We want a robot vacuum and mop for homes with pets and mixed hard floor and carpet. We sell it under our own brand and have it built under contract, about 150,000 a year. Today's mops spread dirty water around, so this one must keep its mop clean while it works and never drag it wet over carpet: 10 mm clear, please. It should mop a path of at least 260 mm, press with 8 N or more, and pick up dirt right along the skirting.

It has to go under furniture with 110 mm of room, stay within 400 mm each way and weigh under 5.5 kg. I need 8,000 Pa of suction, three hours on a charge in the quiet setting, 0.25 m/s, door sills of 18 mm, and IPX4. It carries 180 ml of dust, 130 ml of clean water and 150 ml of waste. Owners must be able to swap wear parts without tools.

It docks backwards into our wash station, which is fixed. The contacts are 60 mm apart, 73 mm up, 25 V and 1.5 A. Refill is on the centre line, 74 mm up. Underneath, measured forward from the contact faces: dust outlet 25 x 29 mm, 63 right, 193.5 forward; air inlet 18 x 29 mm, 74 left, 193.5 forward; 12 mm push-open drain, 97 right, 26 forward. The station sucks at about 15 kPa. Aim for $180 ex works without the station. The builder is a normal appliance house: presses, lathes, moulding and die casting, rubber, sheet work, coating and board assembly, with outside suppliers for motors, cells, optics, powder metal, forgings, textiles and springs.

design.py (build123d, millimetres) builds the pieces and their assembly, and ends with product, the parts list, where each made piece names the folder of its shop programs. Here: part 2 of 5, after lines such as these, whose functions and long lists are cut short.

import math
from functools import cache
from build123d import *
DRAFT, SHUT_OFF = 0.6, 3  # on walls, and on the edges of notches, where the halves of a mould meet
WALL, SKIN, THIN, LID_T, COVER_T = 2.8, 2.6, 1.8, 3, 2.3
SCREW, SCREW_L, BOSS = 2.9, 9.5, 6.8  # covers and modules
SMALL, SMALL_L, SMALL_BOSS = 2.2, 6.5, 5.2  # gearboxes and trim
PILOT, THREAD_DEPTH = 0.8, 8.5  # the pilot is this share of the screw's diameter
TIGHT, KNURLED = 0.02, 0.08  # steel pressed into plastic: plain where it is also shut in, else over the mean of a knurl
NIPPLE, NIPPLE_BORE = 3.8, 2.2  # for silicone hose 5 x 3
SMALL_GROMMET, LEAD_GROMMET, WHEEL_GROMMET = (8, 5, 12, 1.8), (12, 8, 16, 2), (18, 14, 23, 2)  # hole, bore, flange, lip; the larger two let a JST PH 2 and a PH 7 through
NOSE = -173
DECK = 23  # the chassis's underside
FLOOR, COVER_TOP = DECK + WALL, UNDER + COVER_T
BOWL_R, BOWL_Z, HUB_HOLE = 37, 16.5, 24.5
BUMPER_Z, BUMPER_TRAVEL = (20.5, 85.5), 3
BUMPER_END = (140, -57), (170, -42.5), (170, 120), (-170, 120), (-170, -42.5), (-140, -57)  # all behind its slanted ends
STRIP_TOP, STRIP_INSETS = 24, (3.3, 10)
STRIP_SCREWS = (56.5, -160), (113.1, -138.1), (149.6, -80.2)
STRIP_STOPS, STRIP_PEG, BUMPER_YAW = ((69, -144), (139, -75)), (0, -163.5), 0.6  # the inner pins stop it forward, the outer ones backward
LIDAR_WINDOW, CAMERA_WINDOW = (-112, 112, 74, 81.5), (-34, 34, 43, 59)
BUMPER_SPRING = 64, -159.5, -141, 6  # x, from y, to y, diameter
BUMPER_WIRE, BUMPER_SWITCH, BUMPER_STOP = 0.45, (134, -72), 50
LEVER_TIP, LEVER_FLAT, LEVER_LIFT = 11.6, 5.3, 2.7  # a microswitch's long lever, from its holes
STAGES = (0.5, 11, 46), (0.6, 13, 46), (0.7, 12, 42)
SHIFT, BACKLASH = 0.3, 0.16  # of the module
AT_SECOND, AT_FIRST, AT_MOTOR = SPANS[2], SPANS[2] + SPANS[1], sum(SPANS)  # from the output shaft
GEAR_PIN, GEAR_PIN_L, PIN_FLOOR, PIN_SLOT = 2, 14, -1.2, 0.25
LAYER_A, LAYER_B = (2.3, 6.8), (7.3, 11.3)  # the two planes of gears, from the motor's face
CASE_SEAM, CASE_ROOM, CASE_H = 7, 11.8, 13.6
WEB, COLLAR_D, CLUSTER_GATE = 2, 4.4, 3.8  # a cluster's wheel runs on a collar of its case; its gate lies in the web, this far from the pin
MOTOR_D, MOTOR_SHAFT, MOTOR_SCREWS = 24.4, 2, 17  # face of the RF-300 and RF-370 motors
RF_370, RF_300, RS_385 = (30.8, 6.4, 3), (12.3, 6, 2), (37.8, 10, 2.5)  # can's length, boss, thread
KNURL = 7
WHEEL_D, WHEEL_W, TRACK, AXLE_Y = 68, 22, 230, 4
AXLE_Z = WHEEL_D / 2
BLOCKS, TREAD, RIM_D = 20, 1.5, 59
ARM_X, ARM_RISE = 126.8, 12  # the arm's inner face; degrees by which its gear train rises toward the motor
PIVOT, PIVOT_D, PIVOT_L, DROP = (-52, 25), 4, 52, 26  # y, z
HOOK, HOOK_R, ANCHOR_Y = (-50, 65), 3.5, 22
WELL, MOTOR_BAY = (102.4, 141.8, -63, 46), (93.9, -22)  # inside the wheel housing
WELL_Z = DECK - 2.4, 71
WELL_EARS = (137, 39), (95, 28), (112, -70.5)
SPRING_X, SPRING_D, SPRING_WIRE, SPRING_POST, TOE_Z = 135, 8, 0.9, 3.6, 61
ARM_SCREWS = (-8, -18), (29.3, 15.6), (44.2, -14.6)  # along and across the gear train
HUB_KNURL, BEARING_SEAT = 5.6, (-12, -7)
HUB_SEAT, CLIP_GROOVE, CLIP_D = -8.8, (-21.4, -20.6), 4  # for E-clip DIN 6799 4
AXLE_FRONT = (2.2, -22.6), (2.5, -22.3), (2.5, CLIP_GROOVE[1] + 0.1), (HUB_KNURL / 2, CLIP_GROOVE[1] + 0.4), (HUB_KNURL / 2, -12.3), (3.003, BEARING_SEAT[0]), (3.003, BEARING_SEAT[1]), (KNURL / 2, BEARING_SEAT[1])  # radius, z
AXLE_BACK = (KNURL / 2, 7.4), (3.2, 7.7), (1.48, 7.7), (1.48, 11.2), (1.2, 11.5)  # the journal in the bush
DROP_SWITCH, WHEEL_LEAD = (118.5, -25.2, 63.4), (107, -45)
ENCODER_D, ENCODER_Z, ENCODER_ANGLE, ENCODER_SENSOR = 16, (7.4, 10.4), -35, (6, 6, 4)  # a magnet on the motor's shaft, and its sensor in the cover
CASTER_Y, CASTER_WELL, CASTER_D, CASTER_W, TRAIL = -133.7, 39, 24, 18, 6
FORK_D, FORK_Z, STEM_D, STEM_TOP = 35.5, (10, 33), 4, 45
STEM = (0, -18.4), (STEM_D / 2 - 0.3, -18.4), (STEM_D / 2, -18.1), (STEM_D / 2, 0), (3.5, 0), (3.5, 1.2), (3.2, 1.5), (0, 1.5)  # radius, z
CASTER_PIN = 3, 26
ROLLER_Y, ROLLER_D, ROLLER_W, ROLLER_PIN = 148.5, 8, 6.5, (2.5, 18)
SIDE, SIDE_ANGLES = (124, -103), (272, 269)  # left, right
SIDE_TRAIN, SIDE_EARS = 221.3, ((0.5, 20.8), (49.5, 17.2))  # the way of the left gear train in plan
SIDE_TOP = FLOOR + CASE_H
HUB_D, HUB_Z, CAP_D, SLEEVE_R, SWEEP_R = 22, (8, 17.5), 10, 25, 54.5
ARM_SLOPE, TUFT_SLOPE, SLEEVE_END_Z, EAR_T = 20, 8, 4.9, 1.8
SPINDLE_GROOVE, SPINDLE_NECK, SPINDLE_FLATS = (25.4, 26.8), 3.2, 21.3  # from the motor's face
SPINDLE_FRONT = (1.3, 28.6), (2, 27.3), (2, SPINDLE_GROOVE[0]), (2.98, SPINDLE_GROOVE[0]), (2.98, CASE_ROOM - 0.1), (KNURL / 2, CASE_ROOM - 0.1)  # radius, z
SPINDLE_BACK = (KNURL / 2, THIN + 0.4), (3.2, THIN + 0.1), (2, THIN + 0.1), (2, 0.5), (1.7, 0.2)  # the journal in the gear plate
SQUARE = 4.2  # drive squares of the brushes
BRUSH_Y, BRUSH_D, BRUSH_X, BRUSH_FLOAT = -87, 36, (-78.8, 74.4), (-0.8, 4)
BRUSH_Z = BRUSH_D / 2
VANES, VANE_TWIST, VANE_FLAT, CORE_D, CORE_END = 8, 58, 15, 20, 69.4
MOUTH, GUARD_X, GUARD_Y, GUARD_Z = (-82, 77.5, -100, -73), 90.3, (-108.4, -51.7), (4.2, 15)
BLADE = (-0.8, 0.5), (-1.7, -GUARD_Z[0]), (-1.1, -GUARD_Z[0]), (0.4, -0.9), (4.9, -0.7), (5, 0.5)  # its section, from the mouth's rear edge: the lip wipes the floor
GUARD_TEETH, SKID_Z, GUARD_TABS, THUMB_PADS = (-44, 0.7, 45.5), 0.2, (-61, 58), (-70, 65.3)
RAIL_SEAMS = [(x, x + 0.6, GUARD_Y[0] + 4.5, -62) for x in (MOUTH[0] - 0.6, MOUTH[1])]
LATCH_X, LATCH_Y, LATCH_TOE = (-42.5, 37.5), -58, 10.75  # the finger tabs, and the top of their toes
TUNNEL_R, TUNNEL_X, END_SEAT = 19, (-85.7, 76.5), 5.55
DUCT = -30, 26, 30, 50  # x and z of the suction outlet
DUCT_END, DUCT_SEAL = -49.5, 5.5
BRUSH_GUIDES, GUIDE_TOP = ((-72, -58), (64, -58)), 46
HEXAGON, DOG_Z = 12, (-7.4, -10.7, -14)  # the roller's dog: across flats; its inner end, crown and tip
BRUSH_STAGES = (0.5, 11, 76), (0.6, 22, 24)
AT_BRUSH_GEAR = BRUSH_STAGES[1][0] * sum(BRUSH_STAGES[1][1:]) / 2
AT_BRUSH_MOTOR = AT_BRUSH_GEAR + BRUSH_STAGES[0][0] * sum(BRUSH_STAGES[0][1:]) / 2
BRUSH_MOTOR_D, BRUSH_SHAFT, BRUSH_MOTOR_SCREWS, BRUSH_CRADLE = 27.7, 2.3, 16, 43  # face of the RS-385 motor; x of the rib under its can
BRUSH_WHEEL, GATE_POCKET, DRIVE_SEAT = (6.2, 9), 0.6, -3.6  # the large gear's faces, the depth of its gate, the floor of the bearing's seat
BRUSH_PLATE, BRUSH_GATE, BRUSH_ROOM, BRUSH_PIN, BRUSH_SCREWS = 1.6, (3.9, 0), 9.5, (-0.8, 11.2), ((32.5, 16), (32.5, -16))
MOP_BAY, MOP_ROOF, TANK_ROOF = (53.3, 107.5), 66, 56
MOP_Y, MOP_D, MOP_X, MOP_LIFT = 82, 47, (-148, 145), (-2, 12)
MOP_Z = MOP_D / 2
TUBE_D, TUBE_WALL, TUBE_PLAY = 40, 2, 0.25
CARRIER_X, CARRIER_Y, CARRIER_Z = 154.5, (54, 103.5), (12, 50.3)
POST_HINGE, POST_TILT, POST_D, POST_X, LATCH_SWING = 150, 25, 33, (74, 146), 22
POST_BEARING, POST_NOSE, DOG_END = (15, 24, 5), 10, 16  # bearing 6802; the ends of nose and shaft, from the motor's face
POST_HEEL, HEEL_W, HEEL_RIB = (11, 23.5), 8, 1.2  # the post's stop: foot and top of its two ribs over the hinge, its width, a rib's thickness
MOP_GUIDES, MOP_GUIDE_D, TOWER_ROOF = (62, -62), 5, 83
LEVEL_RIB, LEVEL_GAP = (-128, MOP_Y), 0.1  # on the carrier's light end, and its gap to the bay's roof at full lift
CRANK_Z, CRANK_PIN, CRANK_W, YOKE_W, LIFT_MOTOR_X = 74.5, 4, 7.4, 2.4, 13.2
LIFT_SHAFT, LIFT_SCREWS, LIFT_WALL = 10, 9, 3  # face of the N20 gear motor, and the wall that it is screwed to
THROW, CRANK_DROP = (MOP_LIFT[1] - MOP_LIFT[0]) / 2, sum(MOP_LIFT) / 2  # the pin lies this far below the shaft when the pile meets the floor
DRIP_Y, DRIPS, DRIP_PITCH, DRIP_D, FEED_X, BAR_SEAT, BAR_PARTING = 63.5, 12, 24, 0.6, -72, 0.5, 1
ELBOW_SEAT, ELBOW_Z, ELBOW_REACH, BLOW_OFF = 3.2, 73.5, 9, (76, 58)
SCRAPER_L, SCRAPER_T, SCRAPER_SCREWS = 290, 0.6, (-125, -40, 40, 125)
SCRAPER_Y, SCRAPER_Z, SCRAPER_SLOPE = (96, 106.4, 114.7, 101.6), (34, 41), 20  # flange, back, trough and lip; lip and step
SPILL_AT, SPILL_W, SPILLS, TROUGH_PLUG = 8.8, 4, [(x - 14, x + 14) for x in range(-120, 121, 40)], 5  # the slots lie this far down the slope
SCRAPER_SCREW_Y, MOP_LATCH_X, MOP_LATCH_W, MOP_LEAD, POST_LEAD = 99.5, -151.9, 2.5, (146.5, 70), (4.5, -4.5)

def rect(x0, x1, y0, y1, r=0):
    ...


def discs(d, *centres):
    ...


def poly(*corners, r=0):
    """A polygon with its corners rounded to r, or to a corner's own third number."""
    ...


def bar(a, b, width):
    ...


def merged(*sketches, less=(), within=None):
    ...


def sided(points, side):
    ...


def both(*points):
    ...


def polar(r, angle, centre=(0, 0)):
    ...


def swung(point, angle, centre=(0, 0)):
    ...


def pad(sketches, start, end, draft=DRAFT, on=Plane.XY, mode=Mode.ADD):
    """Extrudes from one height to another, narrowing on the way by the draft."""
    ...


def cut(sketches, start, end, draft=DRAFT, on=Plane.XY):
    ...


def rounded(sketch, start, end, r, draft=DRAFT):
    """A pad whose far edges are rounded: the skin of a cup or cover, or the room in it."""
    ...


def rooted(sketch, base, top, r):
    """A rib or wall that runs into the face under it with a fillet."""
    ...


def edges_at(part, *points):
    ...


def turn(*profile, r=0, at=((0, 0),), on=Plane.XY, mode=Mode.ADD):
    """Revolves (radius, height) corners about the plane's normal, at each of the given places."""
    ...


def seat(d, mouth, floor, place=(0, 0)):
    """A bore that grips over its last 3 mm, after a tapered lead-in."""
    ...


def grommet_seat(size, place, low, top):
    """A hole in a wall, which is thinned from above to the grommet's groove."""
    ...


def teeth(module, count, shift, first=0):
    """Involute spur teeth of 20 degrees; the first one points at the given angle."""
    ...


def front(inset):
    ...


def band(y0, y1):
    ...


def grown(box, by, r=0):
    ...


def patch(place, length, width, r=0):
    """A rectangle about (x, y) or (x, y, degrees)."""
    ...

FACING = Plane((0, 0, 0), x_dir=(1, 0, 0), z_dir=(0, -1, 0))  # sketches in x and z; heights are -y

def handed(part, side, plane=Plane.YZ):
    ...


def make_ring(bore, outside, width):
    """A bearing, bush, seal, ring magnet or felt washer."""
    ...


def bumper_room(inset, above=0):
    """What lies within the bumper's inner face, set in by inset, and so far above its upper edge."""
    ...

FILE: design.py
def make_bumper():
    low, high = BUMPER_Z
    spring_x, spring_start, _, spring_d = BUMPER_SPRING
    with BuildPart() as bumper:
        pad(front(0), STRIP_TOP, high, 0.5)
        pad(front(0), STRIP_TOP, low, 8)
        add(bumper_room(0), mode=Mode.SUBTRACT)
        cut(front(2.95), low, STRIP_TOP, 3)
        ends = Pos(0, 0.7) * poly(*BUMPER_END)
        cut(ends, STRIP_TOP, low, 0)
        cut(ends, STRIP_TOP, high, -SHUT_OFF)  # they lean with the shell's skirt, at an even gap
        bosses = [merged(discs(SMALL_BOSS + 0.4, p), bar(p, polar(3.2, a, p), 2.4)) for p, a in zip(both(*STRIP_SCREWS), (-76, 256, -62, 242, -10, 190))]
        pad(bosses + [rect(side * 143.8, side * 149, BUMPER_SWITCH[1] - 10.7, BUMPER_SWITCH[1] - LEVER_FLAT - 0.05 - BUMPER_TRAVEL) for side in (1, -1)], STRIP_TOP, 31)  # and the fingers for the switches
        cut(discs(PILOT * SMALL, *both(*STRIP_SCREWS)), STRIP_TOP, 31)
        pad([merged(rect(side * (spring_x - 4.6), side * (spring_x + 4.6), -170, spring_start + 3), within=front(1.5)) for side in (1, -1)], STRIP_TOP, 32)
        cut([rect(side * (spring_x - spring_d / 2 - 0.2), side * (spring_x + spring_d / 2 + 0.2), spring_start - 0.05, -150) for side in (1, -1)], 32, FLOOR)
        cut([rect(*window, 3) for window in (LIDAR_WINDOW, CAMERA_WINDOW)], 180, 140, 0, FACING)
    return bumper.part


def make_bumper_strip():
    """It floats between deck and bottom cover. Only its peg guides it, so that it gives back, or swings, wherever the bumper is pushed."""
    low, (outer, inner), ((x1, y1), (x2, y2)) = BUMPER_Z[0], STRIP_INSETS, STRIP_STOPS
    reliefs = [merged(front(8.3), within=rect(side * 17, side * 49, -200, -140)) for side in (1, -1)] + [discs(BOWL_R, *both(SIDE))]
    with BuildPart() as strip:
        flat = band(NOSE + outer + 0.4, 0)  # at its nose, for the gate
        pad(merged(front(outer), less=[front(inner), Pos(0, -1) * poly(*BUMPER_END), *reliefs], within=flat), low, STRIP_TOP)
        cut(rect(-7.5, 7.5, -180, -150), DECK - 0.2, STRIP_TOP, 0)
        tongues = [tongue for side in (1, -1) for tongue in (rect(side * (x1 - 5.6), side * (x1 + 5.6), -156, y1 + 4.5, 2), rect(side * (x2 - 6.4), side * 151, y2 - 8, y2 + 5.8, 2))]
        neck = rect(-15, 15, STRIP_PEG[1] - 2, STRIP_PEG[1] + 3.5, 2)  # it backs the thin place under the chassis's fork
        pad(tongues + [neck], low, DECK - 0.2, 0)
        pad(discs(4, STRIP_PEG), DECK - 0.2, FLOOR)
        pad(discs(3.9, STRIP_PEG), FLOOR, FLOOR + 1, 30)
        cut([window for side in (1, -1) for window in (rect(side * (x1 - 2.7), side * (x1 + 2.7), y1 - 2.8 - BUMPER_TRAVEL, y1 + 2, 0.8),
                                                       rect(side * (x2 - 3.7), side * (x2 + 3.7), y2 - 2 - BUMPER_TRAVEL, y2 + 3.4, 0.8))], low, DECK, 0)
        cut(discs(4.7, *both(*STRIP_SCREWS)), low, low + 2, 0)
        cut(discs(SMALL + 0.3, *both(*STRIP_SCREWS)), low, STRIP_TOP, 0)
    return strip.part


def make_pane(window):
    """A smoked pane, flush in the bumper, with a flange that is bonded behind it: z points forward.."""
    with BuildPart() as flange:
        add(bumper_room(0))
        pad(grown(window, 2, 4), 180, 120, 0, FACING, Mode.INTERSECT)
    with BuildPart() as pane:
        pad(front(0), STRIP_TOP, BUMPER_Z[1], 0.5)
        pad(grown(window, -0.1, 2.9), 180, 120, 0, FACING, Mode.INTERSECT)
        add(flange.part)
        add(bumper_room(1.3), mode=Mode.SUBTRACT)
    with BuildPart() as upright:
        add(FACING.location.inverse() * pane.part)
    return upright.part


# Gears: x runs from the output shaft toward the motor, z from the motor's face to the cover

def gear_wheel(module, count, layer, hub):
    """A toothed rim on a web in its middle."""
    pad(teeth(module, count, -SHIFT, 180 / count), *layer, 0)
    rim, middle = module * count / 2 - 1.6 * module - 1.3, sum(layer) / 2
    for face, web in ((layer[0], middle - WEB / 2), (layer[1], middle + WEB / 2)):
        turn((hub, face), (hub + 0.2, web), (rim - 0.2, web), (rim, face), mode=Mode.SUBTRACT)


def make_pinion(shaft):
    module, count, _ = STAGES[0]
    with BuildPart() as pinion:
        pad(teeth(module, count, SHIFT, 180), THIN + 0.2, LAYER_A[1] + 0.2, 0)
        cut(discs(shaft - KNURLED), 0, CASE_H, 0)
    return pinion.part


def make_cluster(wheel, layer, pinion, far):
    """A wheel with the next stage's pinion on it, which ends at far."""
    with BuildPart() as gear:
        gear_wheel(wheel[0], wheel[2], layer, pinion[0] * (pinion[1] / 2 + 1.3) + 0.6)
        face, near = layer if far > layer[1] else layer[::-1]
        cut(merged(discs(pinion[0] * (pinion[1] + 2.6) + 2), less=[discs(5)]), face, (sum(layer) + math.copysign(WEB, face - near)) / 2, 0)
        pad(teeth(*pinion[:2], SHIFT, 180), near, far, 0)
        cut(discs(GEAR_PIN + 0.1), face, far, 0)
    return gear.part


def make_first_gear():
    return make_cluster(STAGES[0], LAYER_A, STAGES[1], CASE_ROOM - 0.1)


def make_second_gear():
    return make_cluster(STAGES[1], LAYER_B, STAGES[2], THIN + 0.1)


def make_output_gear():
    with BuildPart() as gear:
        gear_wheel(STAGES[2][0], STAGES[2][2], LAYER_A, 6)
        turn((0, LAYER_A[0]), (KNURL / 2 + 0.3, LAYER_A[0]), (KNURL / 2 - 0.04, LAYER_A[0] + 0.4), (KNURL / 2 - 0.04, LAYER_A[1]), (0, LAYER_A[1]), mode=Mode.SUBTRACT)
    return gear.part


def gear_lobes(grow):
    """The lobes round the three wheels and the motor, grown by a wall."""
    return [discs(31.4 + 2 * grow), discs(29.6 + 2 * grow, (AT_SECOND, 0)), discs(25 + 2 * grow, (AT_FIRST, 0)), discs(23.6 + 2 * grow, (AT_MOTOR, 0))]


def gear_room(grow):
    return merged(*gear_lobes(grow))


def cups(lobes, start, end, r, mode=Mode.ADD):
    """A row of lobes with rounded floors: the skin of a gear case, or the room in it."""
    add([rounded(lobe, start, end, r) for lobe in lobes], mode=mode)


def motor_screws():
    return [(AT_MOTOR, side * MOTOR_SCREWS / 2) for side in (1, -1)]


def motor_holes(motor):
    """In a gearbox's floor: blind seats for the gears' pins, holes for the motor's boss and its two screws."""
    _, boss, thread = motor
    pad(discs(GEAR_PIN + 1.8, (AT_SECOND, 0), (AT_FIRST, 0)), 0, PIN_FLOOR - 0.9, 0)
    pad(discs(COLLAR_D, (AT_FIRST, 0)), THIN, LAYER_A[0] - 0.1, 0)
    cut(discs(GEAR_PIN - TIGHT, (AT_SECOND, 0), (AT_FIRST, 0)), LAYER_A[0], PIN_FLOOR, 0)
    cut([discs(boss + 0.1, (AT_MOTOR, 0)), discs(thread + 0.2, *motor_screws())], 0, THIN, 0)


def lugs(places, d):
    return [merged(discs(d, p), bar(p, (p[0], p[1] / 2), d - 1.6)) for p in places]


# Drive wheels

def on_arm(place):
    """A place (y, z) of the robot's side view, along and across the arm's gear train."""
    return swung((AXLE_Y - place[0], AXLE_Z - place[1]), ARM_RISE)


def make_wheel_arm(side):
    """The gearbox that carries the wheel and swings on the pivot pin. The inside is."""
    pivot, hook, motor = on_arm(PIVOT), on_arm(HOOK), (AT_MOTOR, 0)
    inboard, outboard = MOTOR_BAY[0] + 0.3 - ARM_X, WELL[1] - 0.3 - ARM_X
    with BuildPart() as arm:
        pad(merged(gear_room(THIN), *lugs(ARM_SCREWS, SMALL_BOSS + 0.6)), 0, CASE_SEAM)
        pad([bar(motor, pivot, 8), bar(motor, hook, 2 * HOOK_R)], 0, 3)
        pad(discs(9, pivot), 0, outboard)  # pivot tube
        pad(discs(9, pivot), 0, inboard)
        pad(discs(SPRING_POST, hook), 3, outboard - 0.3)
        pad(discs(4.4, hook), 0, -22)  # finger for the wheel-drop switch
        cups(gear_lobes(0), CASE_SEAM, THIN, THIN / 2, Mode.SUBTRACT)
        cut(discs(2 * RF_370[2] + 0.2, *motor_screws()), THIN + 1, THIN, 0)  # the heads lie flat
        pad(discs(17.6), 0, -13.6)  # bearing boss, inside the hub
        turn((0, THIN), (6.75, THIN), (6.49, -7), (6.49, -12), (5.2, -12), (5.1, -13.6), (0, -13.6), mode=Mode.SUBTRACT)  # seat of bearing 686
        cut(discs(PIVOT_D + 0.4, pivot), outboard, 0.5, 0.55)
        cut(discs(PIVOT_D + 0.7, pivot), inboard, 0.5, 0.55)
        cut(discs(PIVOT_D + 2, pivot), outboard, outboard - 1, 45)  # lead-in for the pin
        motor_holes(RF_370)
        cut(discs(PILOT * SMALL, *ARM_SCREWS), CASE_SEAM, 0)
    return handed(arm.part, side, Plane.XZ)


def gear_cover(edge):
    """The two gear pins set it on its case: the more loaded one in a hole, the other in a slot."""
    cups(gear_lobes(THIN - 0.1), CASE_SEAM, CASE_H, edge)
    cups(gear_lobes(0), CASE_SEAM, CASE_ROOM, THIN / 2, Mode.SUBTRACT)
    pad(discs(COLLAR_D, (AT_SECOND, 0)), CASE_ROOM, LAYER_B[1] + 0.1, 0)
    cut([discs(GEAR_PIN + 0.04, (AT_SECOND, 0)), bar((AT_FIRST - PIN_SLOT, 0), (AT_FIRST + PIN_SLOT, 0), GEAR_PIN + 0.04)], LAYER_B[1], PIN_FLOOR + GEAR_PIN_L, 0)


def encoder_place(side=1):
    return *polar((ENCODER_D + ENCODER_SENSOR[0]) / 2 + 0.8, side * ENCODER_ANGLE, (AT_MOTOR, 0)), side * ENCODER_ANGLE


def encoder_notch():
    """The sensor's seat in the cover's wall, which widens toward the seam."""
    length, width, height = ENCODER_SENSOR
    return pad(patch(encoder_place(), length + 2, width + 0.06), CASE_SEAM + height, CASE_SEAM, -SHUT_OFF, mode=Mode.PRIVATE)


def make_arm_cover(side):
    with BuildPart() as cover:
        gear_cover(0.6)
        pad(merged(*lugs(ARM_SCREWS, SMALL_BOSS + 0.4), less=[gear_room(0.5)]), CASE_SEAM, CASE_SEAM + THIN, 0)
        pad(discs(8.8), CASE_ROOM, CASE_ROOM - 4)
        cut(discs(6 - TIGHT), CASE_ROOM - 4, CASE_ROOM, 0)  # seat of the bush
        add(encoder_notch(), mode=Mode.SUBTRACT)
        cut(discs(SMALL + 0.3, *ARM_SCREWS), CASE_SEAM, CASE_H, 0)
    return handed(cover.part, side, Plane.XZ)


def make_wheel_axle():
    with BuildPart() as axle:
        turn((0, AXLE_FRONT[0][1]), *AXLE_FRONT, *AXLE_BACK, (0, AXLE_BACK[-1][1]))
        cut(merged(discs(8), less=[discs(CLIP_D)]), *CLIP_GROOVE, 0)
    return axle.part


def make_wheel_hub():
    half, r, bore = WHEEL_W / 2, RIM_D / 2, HUB_KNURL / 2 - 0.03
    with BuildPart() as hub:
        turn((bore, HUB_SEAT), (10.4, HUB_SEAT, 1), (10.6, -half, 1), (r, -half), (r - 0.25, half), (r - 2, half), (r - 2.3, SKIN - half, SKIN / 2), (12.6, SKIN - half, 0.9), (12.4, HUB_SEAT + 2.4, 0.9),
             (5.2, HUB_SEAT + 2.4, 1.2), (5, -2.4), (4, -2.4), (4, -0.2), (bore + 0.3, -0.2), (bore, -0.7))
        add([rooted(bar(polar(11.6, a), polar(r - 2, a), 1.4), SKIN - half, 2, SKIN / 4) for a in range(0, 360, 60)])
    return hub.part


def make_tyre():
    half, root, r = WHEEL_W / 2, WHEEL_D / 2 - TREAD, RIM_D / 2
    with BuildPart() as tyre:
        for way, gap in ((1, 3.4), (-1, 2.2)):  # two staggered rows of blocks
            groove = poly((root, -gap / 2), (root + 2, -gap / 2 - 0.5), (root + 2, gap / 2 + 0.5), (root, gap / 2))
            pad(merged(discs(WHEEL_D), less=[Rot(0, 0, 360 / BLOCKS * (k + (way > 0) / 2)) * groove for k in range(BLOCKS)]), 0, way * half)
        turn((0, -half), (r, -half), (r - 0.25, half), (0, half), mode=Mode.SUBTRACT)
    return tyre.part


def well_outline(wall, side=1):
    (x0, x1, y0, y1), (bay_x, bay_y) = WELL, MOTOR_BAY
    return poly(*sided([(bay_x - wall, y0 - wall), (x1 + wall, y0 - wall), (x1 + wall, 30 + wall), (130.5 + wall, 30 + wall, 1), (130.5 + wall, y1 + wall), (x0 - wall, y1 + wall),
                        (x0 - wall, bay_y + wall, 1), (bay_x - wall, bay_y + wall)], side), r=1.5 + wall)


def toe_window(start, side=1):
    """The opening in the roof over the spring's toe, from that y on."""
    return rect(side * SPRING_X - 1.7, side * SPRING_X + 1.7, start, ANCHOR_Y + 5.3)

def make_wheel_housing(side):
    low, roof = WELL_Z
    dropped, (switch_x, switch_y, switch_z) = swung(HOOK, -DROP, PIVOT), DROP_SWITCH
    with BuildPart() as housing:
        add(rounded(well_outline(2), DECK, roof + 2, 2.5))
        pad(merged(well_outline(2), *[bar(ear, (ear[0] + dx, ear[1] + dy), 8) for ear, (dx, dy) in zip(WELL_EARS, ((-3, -5), (4, 0), (0, 4)))]), DECK, low, 0)
        add(rounded(well_outline(0), low, roof, 0.9), mode=Mode.SUBTRACT)
        pad([rect(ARM_X - 0.3, ARM_X + 2.7, WELL[2] - 0.5, HOOK[0] - HOOK_R + 0.05), rect(ARM_X - 0.3, ARM_X + 2.7, dropped[0] + HOOK_R - 0.12, -22)], roof, 59)  # the arm's stops
        pad(patch((SPRING_X, ANCHOR_Y), SPRING_POST, SPRING_POST), roof, 59)
        pad(rect(SPRING_X - 1.1, SPRING_X + 1.1, ANCHOR_Y, ANCHOR_Y + 4.5), TOE_Z, 59, 0)  # the toe keeps the spring's hook on
        pad([rect(switch_x + dx - 1.4, switch_x + dx + 1.4, switch_y - 4, switch_y + 3) for dx in (-3.25, 3.25)], roof, switch_z)
        pad(discs(1.94, *[(switch_x + dx, switch_y) for dx in (-3.25, 3.25)]), switch_z, switch_z - 5, 0)
        cut(toe_window(ANCHOR_Y + SPRING_POST / 2), roof, roof + 2, 0)
        cut(rect(SPRING_X - SPRING_D / 2 - 0.5, SPRING_X + SPRING_D / 2 + 0.5, HOOK[0] - 6, ANCHOR_Y - SPRING_POST / 2), roof, roof + 2, 0)  # the spring is hooked on through this slot
        grommet_seat(WHEEL_GROMMET, WHEEL_LEAD, roof, roof + 2)
        cut(discs(PIVOT_D - TIGHT, PIVOT), 80, 150, 0, Plane.YZ)
        cut(discs(SCREW + 0.4, *WELL_EARS), low, DECK, 0)
    return handed(housing.part, side)


# Caster: its origin is on the swivel axis, at the floor

def pin_slot(d, low):
    """The section of a slot that a pin snaps into from below, about the pin's axis."""
    return merged(discs(d), poly((-d / 2 + 0.2, 0), (-d / 2 + 0.2, -d / 3), (-d / 2, -low), (d / 2, -low), (d / 2 - 0.2, -d / 3), (d / 2 - 0.2, 0)))


def make_caster_fork():
    (low, top), r, axle = FORK_Z, FORK_D / 2, CASTER_D / 2
    hood = lambda wall: rect(-CASTER_W / 2 - 0.4 - wall, CASTER_W / 2 + 0.4 + wall, TRAIL - axle - 0.7 - wall, TRAIL + axle + 2, 1 + wall)
    with BuildPart() as fork:
        turn((0, low), (r - 2.6, low, 3), (r - 0.2, 16, 8), (r, 26.6), (0, 26.6))
        with BuildPart(mode=Mode.SUBTRACT):
            turn((0, 13.6), (r - 4, 13.6), (r - 2.3, 16), (r - 1.8, 26.6), (0, 26.6))
            cut(hood(THIN), 13.6, 26.6)
            cut(patch((0, TRAIL), FORK_D, CASTER_PIN[0] + 2.6), 13, 15)  # over the pin
        cut(hood(0), low, CASTER_D + 0.6)
        turn((14.5, low - 1), (r + 8, low - 1), (r + 8, low + 2), (15.6, low + 2), at=[(0, 4)], mode=Mode.SUBTRACT)  # the nose rides up on sills
        with BuildSketch(Plane.XY.offset(low)), Locations((0, TRAIL - 1)):
            Ellipse(13.5, 10)
        extrude(amount=0.4, mode=Mode.SUBTRACT)  # oval field round the wheel
        pad(discs(8.4), 26.6, top)
        cut(discs(STEM_D - KNURLED), top, 26.2, 0)
        cut(Pos(TRAIL, axle) * pin_slot(CASTER_PIN[0], 2.2), -CASTER_PIN[1] / 2 - 0.2, CASTER_PIN[1] / 2 + 0.2, 0, Plane.YZ)
    return fork.part


def make_barrel(d, width, bore, crown):
    """A crowned wheel about z; a large one is cored from both sides."""
    r, half = d / 2, width / 2
    with BuildPart() as wheel:
        with BuildSketch(Plane.XZ):
            with BuildLine():
                Polyline((r - crown, -half), (bore / 2 + 0.1, -half), (bore / 2, 0), (bore / 2 + 0.1, half), (r - crown, half))
                ThreePointArc((r - crown, half), (r, 0), (r - crown, -half))
            make_face()
        revolve(axis=Axis.Z)
        for way in (1, -1) if d > 15 else ():
            turn((3.6, way * half), (3.8, way), (r - crown - 1.8, way), (r - crown - 1.6, way * half), mode=Mode.SUBTRACT)
    return wheel.part


def make_caster_wheel():
    return make_barrel(CASTER_D, CASTER_W, CASTER_PIN[0] + 0.15, 1.8)


def make_rear_roller():
    return make_barrel(ROLLER_D, ROLLER_W, ROLLER_PIN[0] + 0.15, 0.5)


def make_caster_stem():
    with BuildPart() as stem:
        turn(*STEM)
    return stem.part


# Side brushes: the gearbox hangs from its motor's face

def make_side_gear_plate(side):
    with BuildPart() as plate:
        cups(gear_lobes(THIN), CASE_SEAM, 0, 1.5 * THIN)
        pad(lugs(SIDE_EARS, BOSS + 0.6), CASE_SEAM, CASE_SEAM - EAR_T, 0)
        cups(gear_lobes(0), CASE_SEAM, THIN, THIN / 2, Mode.SUBTRACT)
        motor_holes(RF_300)
        cut(discs(4.1), 0, THIN, 0)
        cut(discs(SCREW + 0.3, *SIDE_EARS), 0, CASE_SEAM, 0)
    return handed(plate.part, side, Plane.XZ)


def make_side_gear_case(side):
    with BuildPart() as case:
        gear_cover(1.5 * THIN)
        pad(merged(*lugs(SIDE_EARS, BOSS + 0.6), less=[gear_room(0.5)]), CASE_SEAM, CASE_SEAM + EAR_T, 0)
        pad(discs(13.5), CASE_H, CASE_ROOM + 6)
        cut(discs(10.03), CASE_ROOM, CASE_ROOM + 5)  # seat of the bush
        cut(discs(7), CASE_ROOM, CASE_ROOM + 6, 0)
        cut(discs(SCREW + 0.3, *SIDE_EARS), CASE_SEAM, CASE_H, 0)
    return handed(case.part, side, Plane.XZ)


def make_side_spindle():
    with BuildPart() as spindle:
        turn((0, SPINDLE_FRONT[0][1]), *SPINDLE_FRONT, *SPINDLE_BACK, (0, SPINDLE_BACK[-1][1]))
        cut(merged(discs(8), less=[discs(SPINDLE_NECK)]), *SPINDLE_GROOVE, 0)
        cut(merged(discs(8), less=[patch((0, 0), SQUARE, 9)]), SPINDLE_FLATS, SPINDLE_GROOVE[0], 0)  # two driving flats
    return spindle.part


def make_tuft():
    """Nylon bristles, along x from the sleeve's end, as the floor bends them, and as seven strands."""
    length = SWEEP_R - SLEEVE_R
    with BuildPart() as tuft:
        strands = [poly((-3, 0.45 * k - 0.3), (length - abs(k) / 2, 0.85 * k - 0.3), (length - abs(k) / 2, 0.85 * k + 0.3), (-3, 0.45 * k + 0.3)) for k in range(-3, 4)]
        pad(merged(*strands), -0.8, 0.8, 0)
    return tuft.part


def tuft_places():
    return [Rot(0, 0, a) * Pos(SLEEVE_R, 0, SLEEVE_END_Z) * Rot(0, TUFT_SLOPE, 0) for a in (0, 120, 240)]


def make_side_brush():
    (low, top), r = HUB_Z, HUB_D / 2
    groove = [SIDE_TOP - z for z in SPINDLE_GROOVE]
    with BuildPart() as sleeve:
        pad(bar((0, 0), (-18.5, 0), 4), -2.7, 2.7, 0, FACING)
        fillet(sleeve.edges().filter_by(Plane.XZ), 1.2)
    with BuildPart() as brush:
        turn((0, low), (r - 4, low), (r, low + 4.5, 6), (r, top), (0, top))
        add([Rot(0, 0, a) * Pos(SLEEVE_R - 1.2, 0, SLEEVE_END_Z + 0.3) * Rot(0, ARM_SLOPE, 0) * sleeve.part for a in (0, 120, 240)])
        turn((5, top), (5.1, 13), (r - 2.4, 13), (r - 2, top), mode=Mode.SUBTRACT)
        cut(merged(discs(6.1), within=patch((0, 0), SQUARE + 0.1, 9)), top, groove[0] - 0.1, 0)
        cut(discs(SPINDLE_NECK + 0.1), low, top, 0)  # this lip snaps into the spindle's groove
        cut(discs(7.6), low, groove[1] + 0.1, 0)
        add([place * make_tuft() for place in tuft_places()], mode=Mode.SUBTRACT)
    return brush.part


def make_brush_cap():
    with BuildPart() as cap:
        turn((0, -1), (CAP_D / 2, -1, 0.5), (CAP_D / 2, 0), (4, 0), (4, 2.6), (3.7, 3), (2.8, 3), (2.7, 0.2), (0, 0.2))
    return cap.part


# Main brush

def tunnel(r, low):
    """The section of the brush's tunnel, in y and z, open downward."""
    mouth = r + (BRUSH_Z - low) * math.tan(math.radians(SHUT_OFF))
    return merged(discs(2 * r, (BRUSH_Y, BRUSH_Z)), poly((BRUSH_Y - r, BRUSH_Z), (BRUSH_Y - mouth, low), (BRUSH_Y + mouth, low), (BRUSH_Y + r, BRUSH_Z)), within=rect(-200, 200, low, 99))


def duct_room():
    return pad(rect(*DUCT, 3), -DUCT_END, -BRUSH_Y + 2, 1, FACING, Mode.PRIVATE)


def tunnel_body(r, x0, x1):
    with BuildPart() as body:
        pad(tunnel(r, GUARD_Z[1]), x0, x1, 0, Plane.YZ)
        pad(rect(x0, x1, -120, -40), GUARD_Z[1], 45, mode=Mode.INTERSECT)
    return body.part


def under_duct():
    """The wedge between the duct and the tunnel's rim: the duct's foot, and the room behind it."""
    return pad(rect(DUCT[0] - 2.6, DUCT[1] + 2.6, BRUSH_Y, DUCT_END), DUCT[2] - 2, GUARD_Z[1], -SHUT_OFF, mode=Mode.PRIVATE)


def make_brush_housing():
    """The tunnel round the roller, with the suction outlet and two guides.."""
    seam, (x0, x1), front_y = GUARD_Z[1], TUNNEL_X, BRUSH_Y - TUNNEL_R - 2
    with BuildPart() as housing:
        add(tunnel_body(TUNNEL_R + 2, x0, x1))
        pad(rect(DUCT[0] - 2.6, DUCT[1] + 2.6, BRUSH_Y - 4, DUCT_END), DUCT[2] - 2, DUCT[3] + 2)
        add(under_duct() & pad(band(BRUSH_Y + 10, BRUSH_Y + TUNNEL_R + 2.3), DUCT[2] - 2, seam, mode=Mode.PRIVATE))
        shelves = [rect(x0, DUCT[0] - 3.7, BRUSH_Y + TUNNEL_R, GUARD_Y[1] + 3), rect(DUCT[1] + 3.7, x1, BRUSH_Y + TUNNEL_R, GUARD_Y[1] + 3)]
        pad(shelves + [rect(x - 10, x + 10, front_y - 6, front_y + 1, 1) for x in GUARD_TABS], seam, seam + 2, 0)
        feet = [patch((x, front_y - 5), 14, 1.8) for x in GUARD_TABS] + [patch((x, GUARD_Y[1] + 1.5), 14, 2.7) for x, _ in BRUSH_GUIDES]
        pad(feet, seam, COVER_TOP - BRUSH_FLOAT[0], 0)  # they stop on the bottom cover; the rear ones keep the guard's tabs hooked
        pad(rect(BRUSH_CRADLE - 1, BRUSH_CRADLE + 1, BRUSH_Y - 9, BRUSH_Y + 9), 35, 43.5)
        cut(discs(BRUSH_MOTOR_D + 0.04, (BRUSH_Y, BRUSH_Z + AT_BRUSH_MOTOR)), BRUSH_CRADLE - 2, BRUSH_CRADLE + 2, 0, Plane.YZ)  # it carries the motor's far end
        pad(discs(8.6, *BRUSH_GUIDES), seam + 2, GUIDE_TOP)
        cut([discs(4.7, BRUSH_GUIDES[0]), patch(BRUSH_GUIDES[1], 5.7, 4.7, 2.3)], seam, GUIDE_TOP, 0.5)  # a hole and a slot
        add(tunnel_body(TUNNEL_R, MOUTH[0] - 0.5, x1 + 2), mode=Mode.SUBTRACT)
        add(duct_room(), mode=Mode.SUBTRACT)
        rear_y = BRUSH_Y + TUNNEL_R + 2
        roots = [(MOUTH[0], BRUSH_Y, BRUSH_Z + TUNNEL_R), (0, rear_y, DUCT[2] - 2), (0, BRUSH_Y - 4, BRUSH_Z + TUNNEL_R + 2), (0, BRUSH_Y - 2, DUCT[3]),
                 *[(x / 2, rear_y, seam + 2) for x in TUNNEL_X]]
        fillet(edges_at(housing, *roots), 0.9)  # end wall, duct and shelves
        cut(tunnel(END_SEAT, seam), x0 - 1, MOUTH[0], 0, Plane.YZ)  # seat of bearing 685
        cut([rect(x + way * 1.1, x - way * 3, LATCH_Y - 2, LATCH_Y + 2) for x, way in zip(LATCH_X, (-1, 1))], seam, seam + 2, 0)
        cut([rect(x - 6.3, x + 6.3, front_y - 2.1, front_y + 0.65) for x in GUARD_TABS], seam, seam + 4.3, 0)
    return housing.part


def brush_lobes(wall):
    return [discs(16.8 + 2 * wall), discs(39.6 + 2 * wall, (AT_BRUSH_GEAR, 0)), discs(22 + 2 * wall, (AT_BRUSH_MOTOR, 0))]


def make_brush_gear_plate():
    """It closes the tunnel's left end: x points up, z outward.."""
    with BuildPart() as plate:
        pad(merged(*brush_lobes(1.6), *lugs(BRUSH_SCREWS, SMALL_BOSS + 0.4)), 0, 6)
        pad(merged(discs(2 * TUNNEL_R + 4), within=rect(GUARD_Z[1] - BRUSH_Z, 50, -50, 50)), 0, BRUSH_PLATE, 0)
        cups(brush_lobes(0), 6, BRUSH_PLATE, 0.4, Mode.SUBTRACT)
        pad(discs(16.2), 0, -5.2)
        pad(merged(discs(2 * TUNNEL_R - 0.2), less=[discs(2 * TUNNEL_R - 2.6)], within=rect(GUARD_Z[1] - BRUSH_Z, 50, -50, 50)), 0, -1.2, 0)  # spigot
        seat(13 - 3 * TIGHT, BRUSH_PLATE, DRIVE_SEAT)  # for bearing 686
        cut(discs(10.2), DRIVE_SEAT, -5.2, 0)
        pad(discs(5, (AT_BRUSH_GEAR, 0)), 0, BRUSH_PIN[0] - 0.85, 0)
        cut(discs(GEAR_PIN - TIGHT, (AT_BRUSH_GEAR, 0)), BRUSH_PLATE, BRUSH_PIN[0], 0)
        cut([discs(RS_385[1] + 0.1, (AT_BRUSH_MOTOR, 0)), discs(RS_385[2] + 0.2, *[(AT_BRUSH_MOTOR + s * BRUSH_MOTOR_SCREWS / 2, 0) for s in (1, -1)])], 0, BRUSH_PLATE, 0)
        cut(discs(PILOT * SMALL, *BRUSH_SCREWS), 6, 0)
    return plate.part


def make_brush_gear_cover():
    with BuildPart() as cover:
        cups(brush_lobes(1.5), 6, BRUSH_ROOM + 1.3, 2)
        pad(lugs(BRUSH_SCREWS, SMALL_BOSS + 0.2), 6, 7.6, 0)
        cups(brush_lobes(0), 6, BRUSH_ROOM, 0.7, Mode.SUBTRACT)
        pad(discs(5, (AT_BRUSH_GEAR, 0)), BRUSH_ROOM, BRUSH_PIN[1] + 0.85, 0)
        pad(discs(COLLAR_D, (AT_BRUSH_GEAR, 0)), BRUSH_ROOM, BRUSH_WHEEL[1] + 0.1, 0)
        cut(discs(GEAR_PIN + 0.04, (AT_BRUSH_GEAR, 0)), BRUSH_WHEEL[1], BRUSH_PIN[1], 0)
        cut(discs(SMALL + 0.3, *BRUSH_SCREWS), 6, BRUSH_ROOM + 1.3, 0)
    return cover.part


def make_brush_gear():
    ((module, _, count), pinion), (low, top) = BRUSH_STAGES, BRUSH_WHEEL
    with BuildPart() as gear:
        pad(teeth(module, count, -SHIFT, 180 / count), low, top, 0)
        pad(teeth(*pinion[:2], 0, 180), low, 2.2, 0)
        cut(merged(discs(9.4), less=[discs(4.8)]), 2.2, low + 0.9)
        cut(merged(discs(33), less=[discs(15.4)]), low, low + 1.1, 2)
        cut(discs(2.4, BRUSH_GATE), top, top - GATE_POCKET, 0)  # pocket for the gate
        pad(discs(4.8), BRUSH_PLATE + 0.1, top, 0)
        cut(discs(GEAR_PIN + 0.1), BRUSH_PLATE, BRUSH_ROOM, 0)
    return gear.part


def make_brush_drive():
    """The output gear, with its journal and the square for the dog.."""
    module, _, count = BRUSH_STAGES[1]
    with BuildPart() as drive:
        pad(teeth(module, count, 0, 180 / count), 2.2, 5.9, 0)
        pad(discs(8), 2.2, 1.4, 0)
        pad(discs(6 + TIGHT), 1.4, -6, 0)
        pad(patch((0, 0), SQUARE, SQUARE, 0.5), -6, DOG_Z[2])
        cut(discs(2.4), 5.9, -4)
        cut(discs(PILOT * SMALL), DOG_Z[2], DOG_Z[2] + SMALL_L)
    return drive.part


def hexagon(across):
    return poly(*[polar(across / math.sqrt(3), a) for a in range(0, 360, 60)], r=1)


def make_brush_dog():
    """A crowned hexagon, on which the roller can swing out.."""
    inner, crown, tip = DOG_Z
    with BuildPart() as dog:
        for end in (inner, tip - 1.4):
            pad(hexagon(HEXAGON), crown, end, 9)
        cut(patch((0, 0), SQUARE + 0.04, SQUARE + 0.04), inner, tip)
        cut(discs(SMALL + 0.3), tip, tip - 1.4, 0)
    return dog.part


def core_rooms():
    """The two ends of the brush core's bore, about its axis x: they meet in a web behind the dog's socket."""
    long = pad(discs(CORE_D - 3.6), BRUSH_X[0], CORE_END - 14.4, 0.5, Plane.YZ, Mode.PRIVATE)
    long = long.fillet(4, long.edges().filter_by(GeomType.CIRCLE).sort_by(Axis.X)[-1:])
    return long, pad(Rot(0, 0, 30) * hexagon(HEXAGON + 0.45), CORE_END, CORE_END - 12, 1, Plane.YZ, Mode.PRIVATE)


def make_brush_core():
    with BuildPart() as core:
        pad(discs(CORE_D), BRUSH_X[0], CORE_END, 0, Plane.YZ)
        add(list(core_rooms()), mode=Mode.SUBTRACT)
    return core.part


def make_brush_vanes():
    (x0, x1), middle = BRUSH_X, sum(BRUSH_X) / 2
    reach = middle - x0 - VANE_FLAT
    twist = lambda x: VANE_TWIST * (math.hypot(max(abs(x - middle) - VANE_FLAT / 2, 0), 10) - 10) / (math.hypot(reach + VANE_FLAT / 2, 10) - 10)
    blade = poly((-1.1, -CORE_D / 2 - 0.6), (-0.6, -BRUSH_Z + 0.02), (0.6, -BRUSH_Z + 0.02), (1.1, -CORE_D / 2 - 0.6))
    stations = [x0 + (x1 - x0) * k / 16 for k in range(17)]
    vane = Solid.make_loft([Plane.YZ.offset(x) * Rot(0, 0, twist(x) - 25) * blade.wire() for x in stations])
    with BuildPart() as vanes:
        pad(discs(CORE_D + 3), x0, x1, 0, Plane.YZ)
        add([Rot(360 / VANES * k, 0, 0) * vane for k in range(VANES)])
        cut(discs(CORE_D), x0, x1, 0, Plane.YZ)
    return vanes.part


def make_brush_end_cap():
    """z points to the right, from the roller's end."""
    bore = CORE_D / 2 - 1.8
    with BuildPart() as cap:
        turn((bore - 1.8, -6), (bore - 0.2, -6), (bore - 0.02, -5.4), (bore + 0.03, 0), (11, 0), (11, 2.9, 0.8), (3.3, 2.9), (3.3, 3.2), (2.54, 3.2), (2.54, 7.8), (2.2, 8.2), (0, 8.2), (0, 6.6), (0.9, 6.6), (1, 0.3), (bore - 2, 0.3))
    return cap.part


def guard_body(wall):
    """The guard's skin, or the room inside it."""
    (y0, y1), (low, seam) = GUARD_Y, GUARD_Z
    section = poly((y0 + wall, seam), (y0 + wall + 0.1, 8.5 + wall / 2, wall), (y0 + 4 + wall / 2, low + wall, wall), (-64, low + wall, 18 - wall), (y1 - wall - 0.1, 10.5 + wall, wall / 2), (y1 - wall, seam))
    flank = [(GUARD_X - wall, y0 - 1), (GUARD_X - wall, -82), (GUARD_X - 2 - wall, -72), (GUARD_X - 2 - wall, -55 - wall), (81 - wall, -55 - wall), (81 - wall, y1 + 1)]
    with BuildPart() as body:
        pad(section, -GUARD_X - 1, GUARD_X + 1, 0, Plane.YZ)
        pad(poly(*flank, *sided(flank, -1)[::-1]), seam, 0, mode=Mode.INTERSECT)
        cut([rect(MOUTH[0] - 2 + wall, -99, -120, -40), rect(MOUTH[1] + 2 - wall, 99, -120, -40)], low - 1, low + 1.6 + wall, 0)  # the end blocks stand back for the side brushes
    return body.part


def make_brush_guard():
    (y0, y1), (low, seam), (x0, x1, front_y, rear_y) = GUARD_Y, GUARD_Z, MOUTH
    latches, ledge = list(zip(LATCH_X, (-1, 1))), low + 1.6 + THIN  # the floor over the end blocks
    rear_wall = BRUSH_Y + TUNNEL_R - 0.2, BRUSH_Y + TUNNEL_R + 1.6
    with BuildPart() as room:
        add(guard_body(THIN))
        cut([rect(-GUARD_X, GUARD_X, *rear_wall), rect(x0 - 3.4, x0 - 1.4, BRUSH_Y - 8, BRUSH_Y + 8)], low, seam)  # rear wall, bearing cradle
        fillet(edges_at(room, *[(0, y, low + THIN) for y in rear_wall]), THIN / 2)
        cut([rect(x + way * 19, x - way * 9.5, -64.3, y1) for x, way in latches], 0, 12.4)
        fillet(edges_at(room, *[(x, -64.3, low + THIN) for x in LATCH_X], *both((GUARD_X - THIN, -94, ledge))), THIN / 2)
        wall_ends = [(x, y, z) for x, z in ((x1 + 4, ledge), *both((GUARD_X - 2 - THIN, 11.5))) for y in rear_wall]
        fillet(edges_at(room, (x0 - 3.4, BRUSH_Y, ledge), *wall_ends), 0.7)
        cut(discs(3, *[(x - way * 21, LATCH_Y) for x, way in latches]), 0, seam - 0.3, 0)  # pegs for the latches' springs
    with BuildPart() as skids:  # the three teeth carry the head on the floor; their fronts go on with the guard's chamfer
        pad([poly((x - 5.3, y0 + 4), (x + 5.3, y0 + 4), (x + 3, front_y + 0.4), (x - 3, front_y + 0.4)) for x in GUARD_TEETH], low + 0.3, SKID_Z)
        cut(poly((y0 + 3.7, low + 0.3), (y0 + 7.3, SKID_Z), (y0 + 3.7, SKID_Z)), -GUARD_X, GUARD_X, 0, Plane.YZ)
    with BuildPart() as guard:
        add(guard_body(0))
        add(room.part, mode=Mode.SUBTRACT)
        cut(discs(2 * BRUSH_Z + 0.7, (BRUSH_Y, BRUSH_Z)), x0, x1, 0, Plane.YZ)
        cut(rect(x0, x1, front_y, rear_y), low - 1, seam, 0)
        cut(discs(11.1, (BRUSH_Y, BRUSH_Z)), x0 - 4, x0, 0, Plane.YZ)
        add([rounded(rect(x + way * 17.4, x - way * 7.8, -62.5, y1 + 2, 1), low - 1, 10.9, 0.8) for x, way in latches], mode=Mode.SUBTRACT)  # finger pockets
        cut([rect(x + way * 1.3, x - way * 6.5, -61.6, -54.4) for x, way in latches], 10, seam, 0)
        add(skids.part)
        pad([patch((x, -105), 2.4, 3) for x in GUARD_TEETH], low + 2.6, low - 0.4)
        cut(discs(2.4, *both((85.5, -103.6))), low, seam, 0)
        cut(rect(x1 + 6, GUARD_X - 2.8, BRUSH_Y, rear_y), ledge, seam, 0)  # room for the gear cover
        cut([patch((x, -63.1), 12, 5, 0.5) for x in THUMB_PADS], low - 1, low + 0.7, 0)
        cut([rect(*groove) for groove in RAIL_SEAMS], low - 1, low + 0.4, 0)  # beside the end rails
        cut(merged(discs(2 * BOWL_R + 8, SIDE), within=band(-101, -76)), low, low + 2.1, 0)  # the left bowl runs on into the end block
        cut([rect(x + way * 6, x + way * 10.5, y0 - 1, y0 + 0.7) for x in GUARD_TABS for way in (1, -1)], low, seam)  # notches beside the tabs
        for x in GUARD_TABS:
            pad(poly((y0 + 0.5, 11), (y0 + 0.5, seam), (y0 + 0.15, seam), (y0 + 0.1, 17.4), (y0 - 0.5, 18.8), (y0 - 1.6, 18.8), (y0 - 2.5, 17.9), (y0 - 2.5, 17.1), (y0 - 1.55, 17.1), (y0 - 1.5, seam),
                     (y0 + 0.1, 11)), x - 6, x + 6, 0, Plane.YZ)
        cut(rect(x0, x1, rear_y, rear_y + 5), low - 1, low + 0.5, 0)  # seat of the blade
    return guard.part


def make_brush_blade():
    with BuildPart() as blade:
        pad(poly(*[(MOUTH[3] + y, GUARD_Z[0] + z) for y, z in BLADE]), MOUTH[0], MOUTH[1], 0, Plane.YZ)
    return blade.part


def latch_toes():
    return [rect(0, 4.2, side * 1.8, side * 3.25) for side in (1, -1)]


def make_guard_latch():
    """A slider on a zigzag spring: its barb points to +x, and its two toes carry the guard."""
    seam = GUARD_Z[1]
    zigzag = [(-5.5, 0), (-8, 3.4), (-10.5, -3.4), (-13, 3.4), (-15.5, -3.4), (-18.5, 0)]
    with BuildPart() as latch:
        pad(merged(rect(-6, 1, -3.85, 3.85), discs(5.6, (-21, 0)), *[bar(a, b, 0.8) for a, b in zip(zigzag, zigzag[1:])], less=[discs(3 - KNURLED, (-21, 0))]), 12.5, seam - 0.3, 0)
        pad(rect(-1, 1, -3.3, 3.3), 12.5, 7.6)
        pad(latch_toes(), LATCH_TOE, 9.1, 0)
        pad(poly((-0.8, seam - 0.3), (1, seam - 0.3), (1, seam + 2.1), (2.3, seam + 2.1), (2.3, seam + 2.5), (0.3, seam + 4), (-0.7, seam + 4)), -1.5, 1.5, 0, FACING)
    return latch.part


def make_duct_seal():
    with BuildPart() as seal:
        pad(merged(grown(DUCT, 4, 4), less=[grown(DUCT, -2, 2)]), 0, DUCT_SEAL, 0)
    return seal.part


# Mop

def carrier_outline(wall):
    x, (y0, y1) = CARRIER_X - wall, CARRIER_Y
    corners = [(x, y0 + wall), (x, y1 - 4), (x - 2.5, y1 - wall)]
    return poly(*corners, *sided(corners, -1)[::-1], r=1.4 if wall else 0.6)


@cache
def carrier_body():
    with BuildPart() as body:
        pad(carrier_outline(0), *CARRIER_Z)
    return body.part


def carrier_notches():
    """The opening toward the gutter, the room for the post to tilt, the seat of bearing 684, and the window under the bar that the crank lifts."""
    (low, top), r = CARRIER_Z, 4.55
    mouth = r + (MOP_Z - low) * math.tan(math.radians(SHUT_OFF))
    wedge = lambda sketch, start, end: pad(sketch, start, end, SHUT_OFF, mode=Mode.PRIVATE)
    bearing = merged(discs(2 * r, (MOP_Y, MOP_Z)), poly((MOP_Y - r, MOP_Z), (MOP_Y - mouth, low), (MOP_Y + mouth, low), (MOP_Y + r, MOP_Z)))
    return [wedge(rect(MOP_X[0] - 2.3, POST_HINGE - 3, CARRIER_Y[1] - 6, 200), low, top - 7), wedge(rect(POST_HINGE + 1, 200, CARRIER_Y[0] + 2.2, CARRIER_Y[1] - 4), low, MOP_Z + 3),
            pad(bearing, -200, -150, 0, Plane.YZ, Mode.PRIVATE), wedge(rect(-1.5, YOKE_W + 1.5, MOP_Y - 10.6, MOP_Y + 10.6), top - 2, CRANK_Z - CRANK_DROP + CRANK_PIN / 2)]


def water_bar_outline(wall):
    half = DRIP_PITCH * (DRIPS - 1) / 2
    return bar((-half, 0), (half, 0), 10.6 - 2 * wall)


def make_mop_carrier():
    """A hood over the roller, on two guides. All above its rim is."""
    (low, top), guides = CARRIER_Z, [(x, MOP_Y) for x in MOP_GUIDES]
    with BuildPart() as carrier:
        add(carrier_body())
        add(rounded(carrier_outline(2), low, top - 2, 0.9), mode=Mode.SUBTRACT)
        cut(rect(POST_HINGE + 1, POST_HINGE + 3.1, CARRIER_Y[0] + 2.2, CARRIER_Y[1] - 4), low, MOP_Z + 3)  # room for the post's lugs
        pad(discs(9.4, *guides), top, 70)
        cut([discs(MOP_GUIDE_D + 0.55, guides[0]), patch(guides[1], MOP_GUIDE_D + 1.5, MOP_GUIDE_D + 0.55, 2.7)], top - 2, 70, 0.5)  # a hole and a slot
        pad(rect(-0.2, YOKE_W + 0.2, MOP_Y - 12.6, MOP_Y + 12.6), top, CRANK_Z + 0.7, 0.5)
        pad(patch(LEVEL_RIB, 1.4, 12), top, MOP_ROOF - MOP_LIFT[1] - LEVEL_GAP)  # it meets the roof, and so levels the lifted roller against its motor's weight
        add(carrier_notches(), mode=Mode.SUBTRACT)
        pad(discs(SMALL_BOSS, *[(x, SCRAPER_SCREW_Y) for x in SCRAPER_SCREWS]), top - 2, top - 7)
        cut(discs(PILOT * SMALL, *[(x, SCRAPER_SCREW_Y) for x in SCRAPER_SCREWS]), top, top - 7)
        cut(Pos(0, DRIP_Y) * water_bar_outline(-0.1), top, top - BAR_SEAT, 0)
        cut([discs(DRIP_D, *[(DRIP_PITCH * (k - (DRIPS - 1) / 2), DRIP_Y) for k in range(DRIPS)]), bar(MOP_LEAD, (MOP_LEAD[0] + 1.5, MOP_LEAD[1]), LEAD_GROMMET[1]), rect(MOP_LATCH_X - 0.05, MOP_LATCH_X + MOP_LATCH_W + 0.05, MOP_Y - 1.4, MOP_Y + 12.4)], top - 3, top, 0)
        cut(discs(3.15, (POST_HINGE, MOP_Z)), -40, -110, 0, FACING)
    return carrier.part


def make_water_bar():
    """A wide channel over fine holes, so that all of them drip alike.."""
    top = ELBOW_Z - 3 - CARRIER_Z[1] + BAR_SEAT
    with BuildPart() as water_bar:
        pad(water_bar_outline(0), BAR_PARTING, 3.6)
        pad(water_bar_outline(0), BAR_PARTING, 0)
        cut(water_bar_outline(1.8), 0, 2.2)
        pad(discs(6.6, (FEED_X, 0)), 3.6, top)  # the riser stands through the bay's roof at every lift
        cut(discs(NIPPLE_BORE + 0.3, (FEED_X, 0)), 2.2, top)
        cut(discs(ELBOW_SEAT - 0.08, (FEED_X, 0)), top, top - 5, 0)
    return water_bar.part


def on_slope(along, above=0):
    """A place (y, z) along the scraper's floor from its lip, and above its underside."""
    return polar(above, 90 - SCRAPER_SLOPE, polar(along, -SCRAPER_SLOPE, (SCRAPER_Y[3], SCRAPER_Z[0])))


def trough_corner(inside):
    """Where the floor meets the rear wall, so far inside the strip's outer faces."""
    y, z = on_slope(0, inside)
    return SCRAPER_Y[2] - inside, z - (SCRAPER_Y[2] - inside - y) * math.tan(math.radians(SCRAPER_SLOPE))


def make_scraper():
    """Stainless strip along x: its lip wrings the pile, and its floor falls to wide slots over the gutter.."""
    (flange, back, trough, _), step, top, t = SCRAPER_Y, SCRAPER_Z[1], CARRIER_Z[1], SCRAPER_T
    section = poly(on_slope(0), (*trough_corner(0), 2 * t), (trough, step, 2 * t), (back, step, t), (back, top + t, 2 * t), (flange, top + t),
                   (flange, top), (back - t, top, t), (back - t, step - t, 2 * t), (trough - t, step - t, t), (*trough_corner(t), t), on_slope(0, t))
    floor = Plane((0, *on_slope(SPILL_AT)), x_dir=(1, 0, 0), z_dir=(0, *polar(1, 90 - SCRAPER_SLOPE)))
    with BuildPart() as scraper:
        pad(section, -SCRAPER_L / 2, SCRAPER_L / 2, 0, Plane.YZ)
        cut(discs(SMALL + 0.4, *[(x, SCRAPER_SCREW_Y) for x in SCRAPER_SCREWS]), top, top + t, 0)
        cut([bar((x0, 0), (x1, 0), SPILL_W) for x0, x1 in SPILLS], -0.1, t + 0.1, 0, floor)
    return scraper.part


def trough_section():
    t, roof = SCRAPER_T, SCRAPER_Z[1] - SCRAPER_T
    return (*on_slope(1.6, t), 0), (*trough_corner(t), t), (SCRAPER_Y[2] - t, roof, t), (on_slope(1.6, t)[0], roof, 0)


def make_trough_plug():
    """It dams an end of the scraper's trough.."""
    with BuildPart() as plug:
        pad(poly(*trough_section()), 0, TROUGH_PLUG, 0)
    return plug.part


def make_mop_latch():
    """A hook under the roller's bearing, in y and z about the roller's axis. Its springy neck is in line with the load,
    and the hanging roller lies behind its barb, so that its weight keeps the hook shut.."""
    top = CARRIER_Z[1] - MOP_Z
    head = (0.7, top - 2.6, 0.8), (12.3, top - 1.6), (12.3, top), (14, top), (14, top + 1.6), (-3, top + 1.6), (-3, top), (-1.3, top), (-1.3, top - 2), (-0.7, top - 2.8)
    cradle = (5, -5.7, 4), (-1.2, -5.7), (-2.9, -4.75), (-3.5, -4.75), (-3.5, -6)
    hook = (-0.7, 5.2), (5, 5.2, 2), *cradle, (4.4, -10.6), (7.6, -10.6), (8.6, -7), (8.6, 7.6, 3), (0.7, 7.6, 0.8)
    with BuildPart() as latch:
        pad(poly(*head, *hook), 0, MOP_LATCH_W, 0)
    return latch.part


def make_mop_post():
    """The sealed tube round the gear motor: z points to the right, from the motor's face.."""
    r, length = POST_D / 2, POST_X[1] - POST_X[0]
    journal, shoulder = POST_BEARING[0] / 2 + TIGHT, POST_NOSE - POST_BEARING[2]
    with BuildPart() as post:
        turn((3.4, 7.2), (5.4, 7.2), (5.5, POST_NOSE), (journal - 0.3, POST_NOSE), (journal, POST_NOSE - 0.4), (journal, shoulder), (7.9, shoulder), (7.95, 2.2), (r - 0.7, 2.2, 0.8),
             (r + 0.1, -length), (14.8, -length), (14.1, 0), (8.1, 0), (8.1, 0.5), (6.2, 2), (5.9, 3), (5.9, 6), (3.4, 6))
        cut(discs(16.2), 0, 1.1, 0)
        cut(discs(3.2, *[polar(11, a) for a in range(45, 360, 90)]), 0, 2.2, 0)
    return post.part

def make_post_cap():
    """It plugs the post and carries its hinge pins: z points to the right, from the hinge, and x up.
    Its heel bears on the carrier's end wall, and so keeps the post in line with the roller against the floor's push."""
    start, (foot, top) = POST_HINGE - POST_X[1], POST_HEEL
    end_wall = POST_HINGE - (CARRIER_X - 2) + (MOP_Z + top - CARRIER_Z[0]) * math.tan(math.radians(DRAFT))
    y0, y1 = CARRIER_Y[0] + 2.4 - MOP_Y, CARRIER_Y[1] - 4.3 - MOP_Y
    with BuildPart() as cap:
        turn((0, start - 2), (POST_D / 2 + 1.3, start - 2), (POST_D / 2 + 1.3, start), (14.75, start), (14.65, start + 4), (13, start + 4), (12.9, start), (0, start))
        for end, way in ((y0, 1), (y1, -1)):
            pad(merged(discs(5.6), rect(-2.8, 2.8, 0, start - 1)), -end, -end - way * 11.6, 0, FACING)
            cut(discs(3), -end, -end - way * 10, 0, FACING)
        pad(rect(POST_D / 2, top, -HEEL_W / 2, HEEL_W / 2), start - 2, start)
        pad([rect(foot, top, side * (HEEL_W / 2 - HEEL_RIB), side * HEEL_W / 2) for side in (1, -1)], start - 2, end_wall)
        grommet_seat(SMALL_GROMMET, POST_LEAD, start - 2, start)
    return cap.part


def make_mop_dog():
    """Three lobes on the motor's D shaft.."""
    with BuildPart() as dog:
        pad(merged(discs(10.5), *[bar((0, 0), polar(10, a), 3) for a in (0, 120, 240)]), POST_NOSE + 0.4, DOG_END, 0)
        fillet([edge for edge in dog.edges().filter_by(Axis.Z) if math.hypot(edge.center().X, edge.center().Y) < 6], 1)
        cut(merged(discs(6.06), within=rect(-5, 5, -5, 2.53)), POST_NOSE, DOG_END, 0)
    return dog.part


def crush_ribs(start, end):
    """They centre a plug in the tube's raw bore while the adhesive sets."""
    pad(discs(1.6, *[polar(TUBE_D / 2 - TUBE_WALL - 0.77, a) for a in range(30, 360, 60)]), start, end)


def make_mop_coupling():
    """Bonded into the tube. A hand pushes its hub over the post's bearing, whose outer ring it grips by six small ribs."""
    r, hub, mouth, floor = TUBE_D / 2 - TUBE_WALL - TUBE_PLAY, POST_BEARING[1] / 2 + 0.25, POST_NOSE - POST_BEARING[2], DOG_END + 0.4
    with BuildPart() as coupling:
        turn((0, floor + 2), (r - 0.15, floor + 2, 1.8), (r, mouth), (r - 1.6, mouth), (r - 1.8, floor, 0.9), (hub + 1.7, floor, 0.9), (hub + 1.5, mouth), (hub + 0.5, mouth), (hub, mouth + 1),
             (hub - 0.1, floor, 0.8), (0, floor))
        pad([Rot(0, 0, a) * rect(6.5, r - 1, s * 1.6, s * 3.4) for a in (0, 120, 240) for s in (1, -1)], floor, POST_NOSE + 0.4)
        grips = discs(1.4, *[polar(POST_BEARING[1] / 2 + 0.7 - 2 * TIGHT, a + b) for a in (60, 180, 300) for b in (-20, 20)])
        pad(grips, floor, mouth + 2, 0)
        pad(grips, mouth + 2, mouth + 1, 20)
        crush_ribs(mouth, floor)
    return coupling.part


def make_mop_tube():
    return make_ring(TUBE_D - 2 * TUBE_WALL, TUBE_D, MOP_X[1] - MOP_X[0] - 2)


def make_mop_pile():
    """The nap is drawn smooth."""
    length = MOP_X[1] - MOP_X[0]
    with BuildPart() as pile:
        turn((TUBE_D / 2 + 0.02, 0), (MOP_Z, 0, 2.5), (MOP_Z, length, 2.5), (TUBE_D / 2 + 0.02, length))
    return pile.part


def make_mop_plug():
    """z points to the right, from the tube's end.."""
    r = TUBE_D / 2 - TUBE_WALL - TUBE_PLAY
    with BuildPart() as plug:
        turn((r - 1.8, -8), (r - 0.1, -8), (r, 0), (TUBE_D / 2 - 0.5, 0), (TUBE_D / 2 - 0.5, 1.6), (2.7, 1.6), (2.7, 3.4), (1.97, 3.4), (1.97, 7), (1.7, 7.4), (0, 7.4), (0, -0.4), (r - 2, -0.4, 1))
        crush_ribs(0, -7)
    return plug.part


def make_lift_crank():
    """z points to the right, from the motor's face."""
    with BuildPart() as crank:
        pad(bar((0, 0), (THROW, 0), CRANK_W), LIFT_WALL + 0.4, LIFT_SHAFT, 0)
        pad(discs(CRANK_PIN, (THROW, 0)), LIFT_SHAFT, LIFT_MOTOR_X + 1, 0)
        cut(merged(discs(3.06), within=rect(-5, 5, -5, 1.03)), LIFT_WALL, LIFT_SHAFT, 0)
    return crank.part
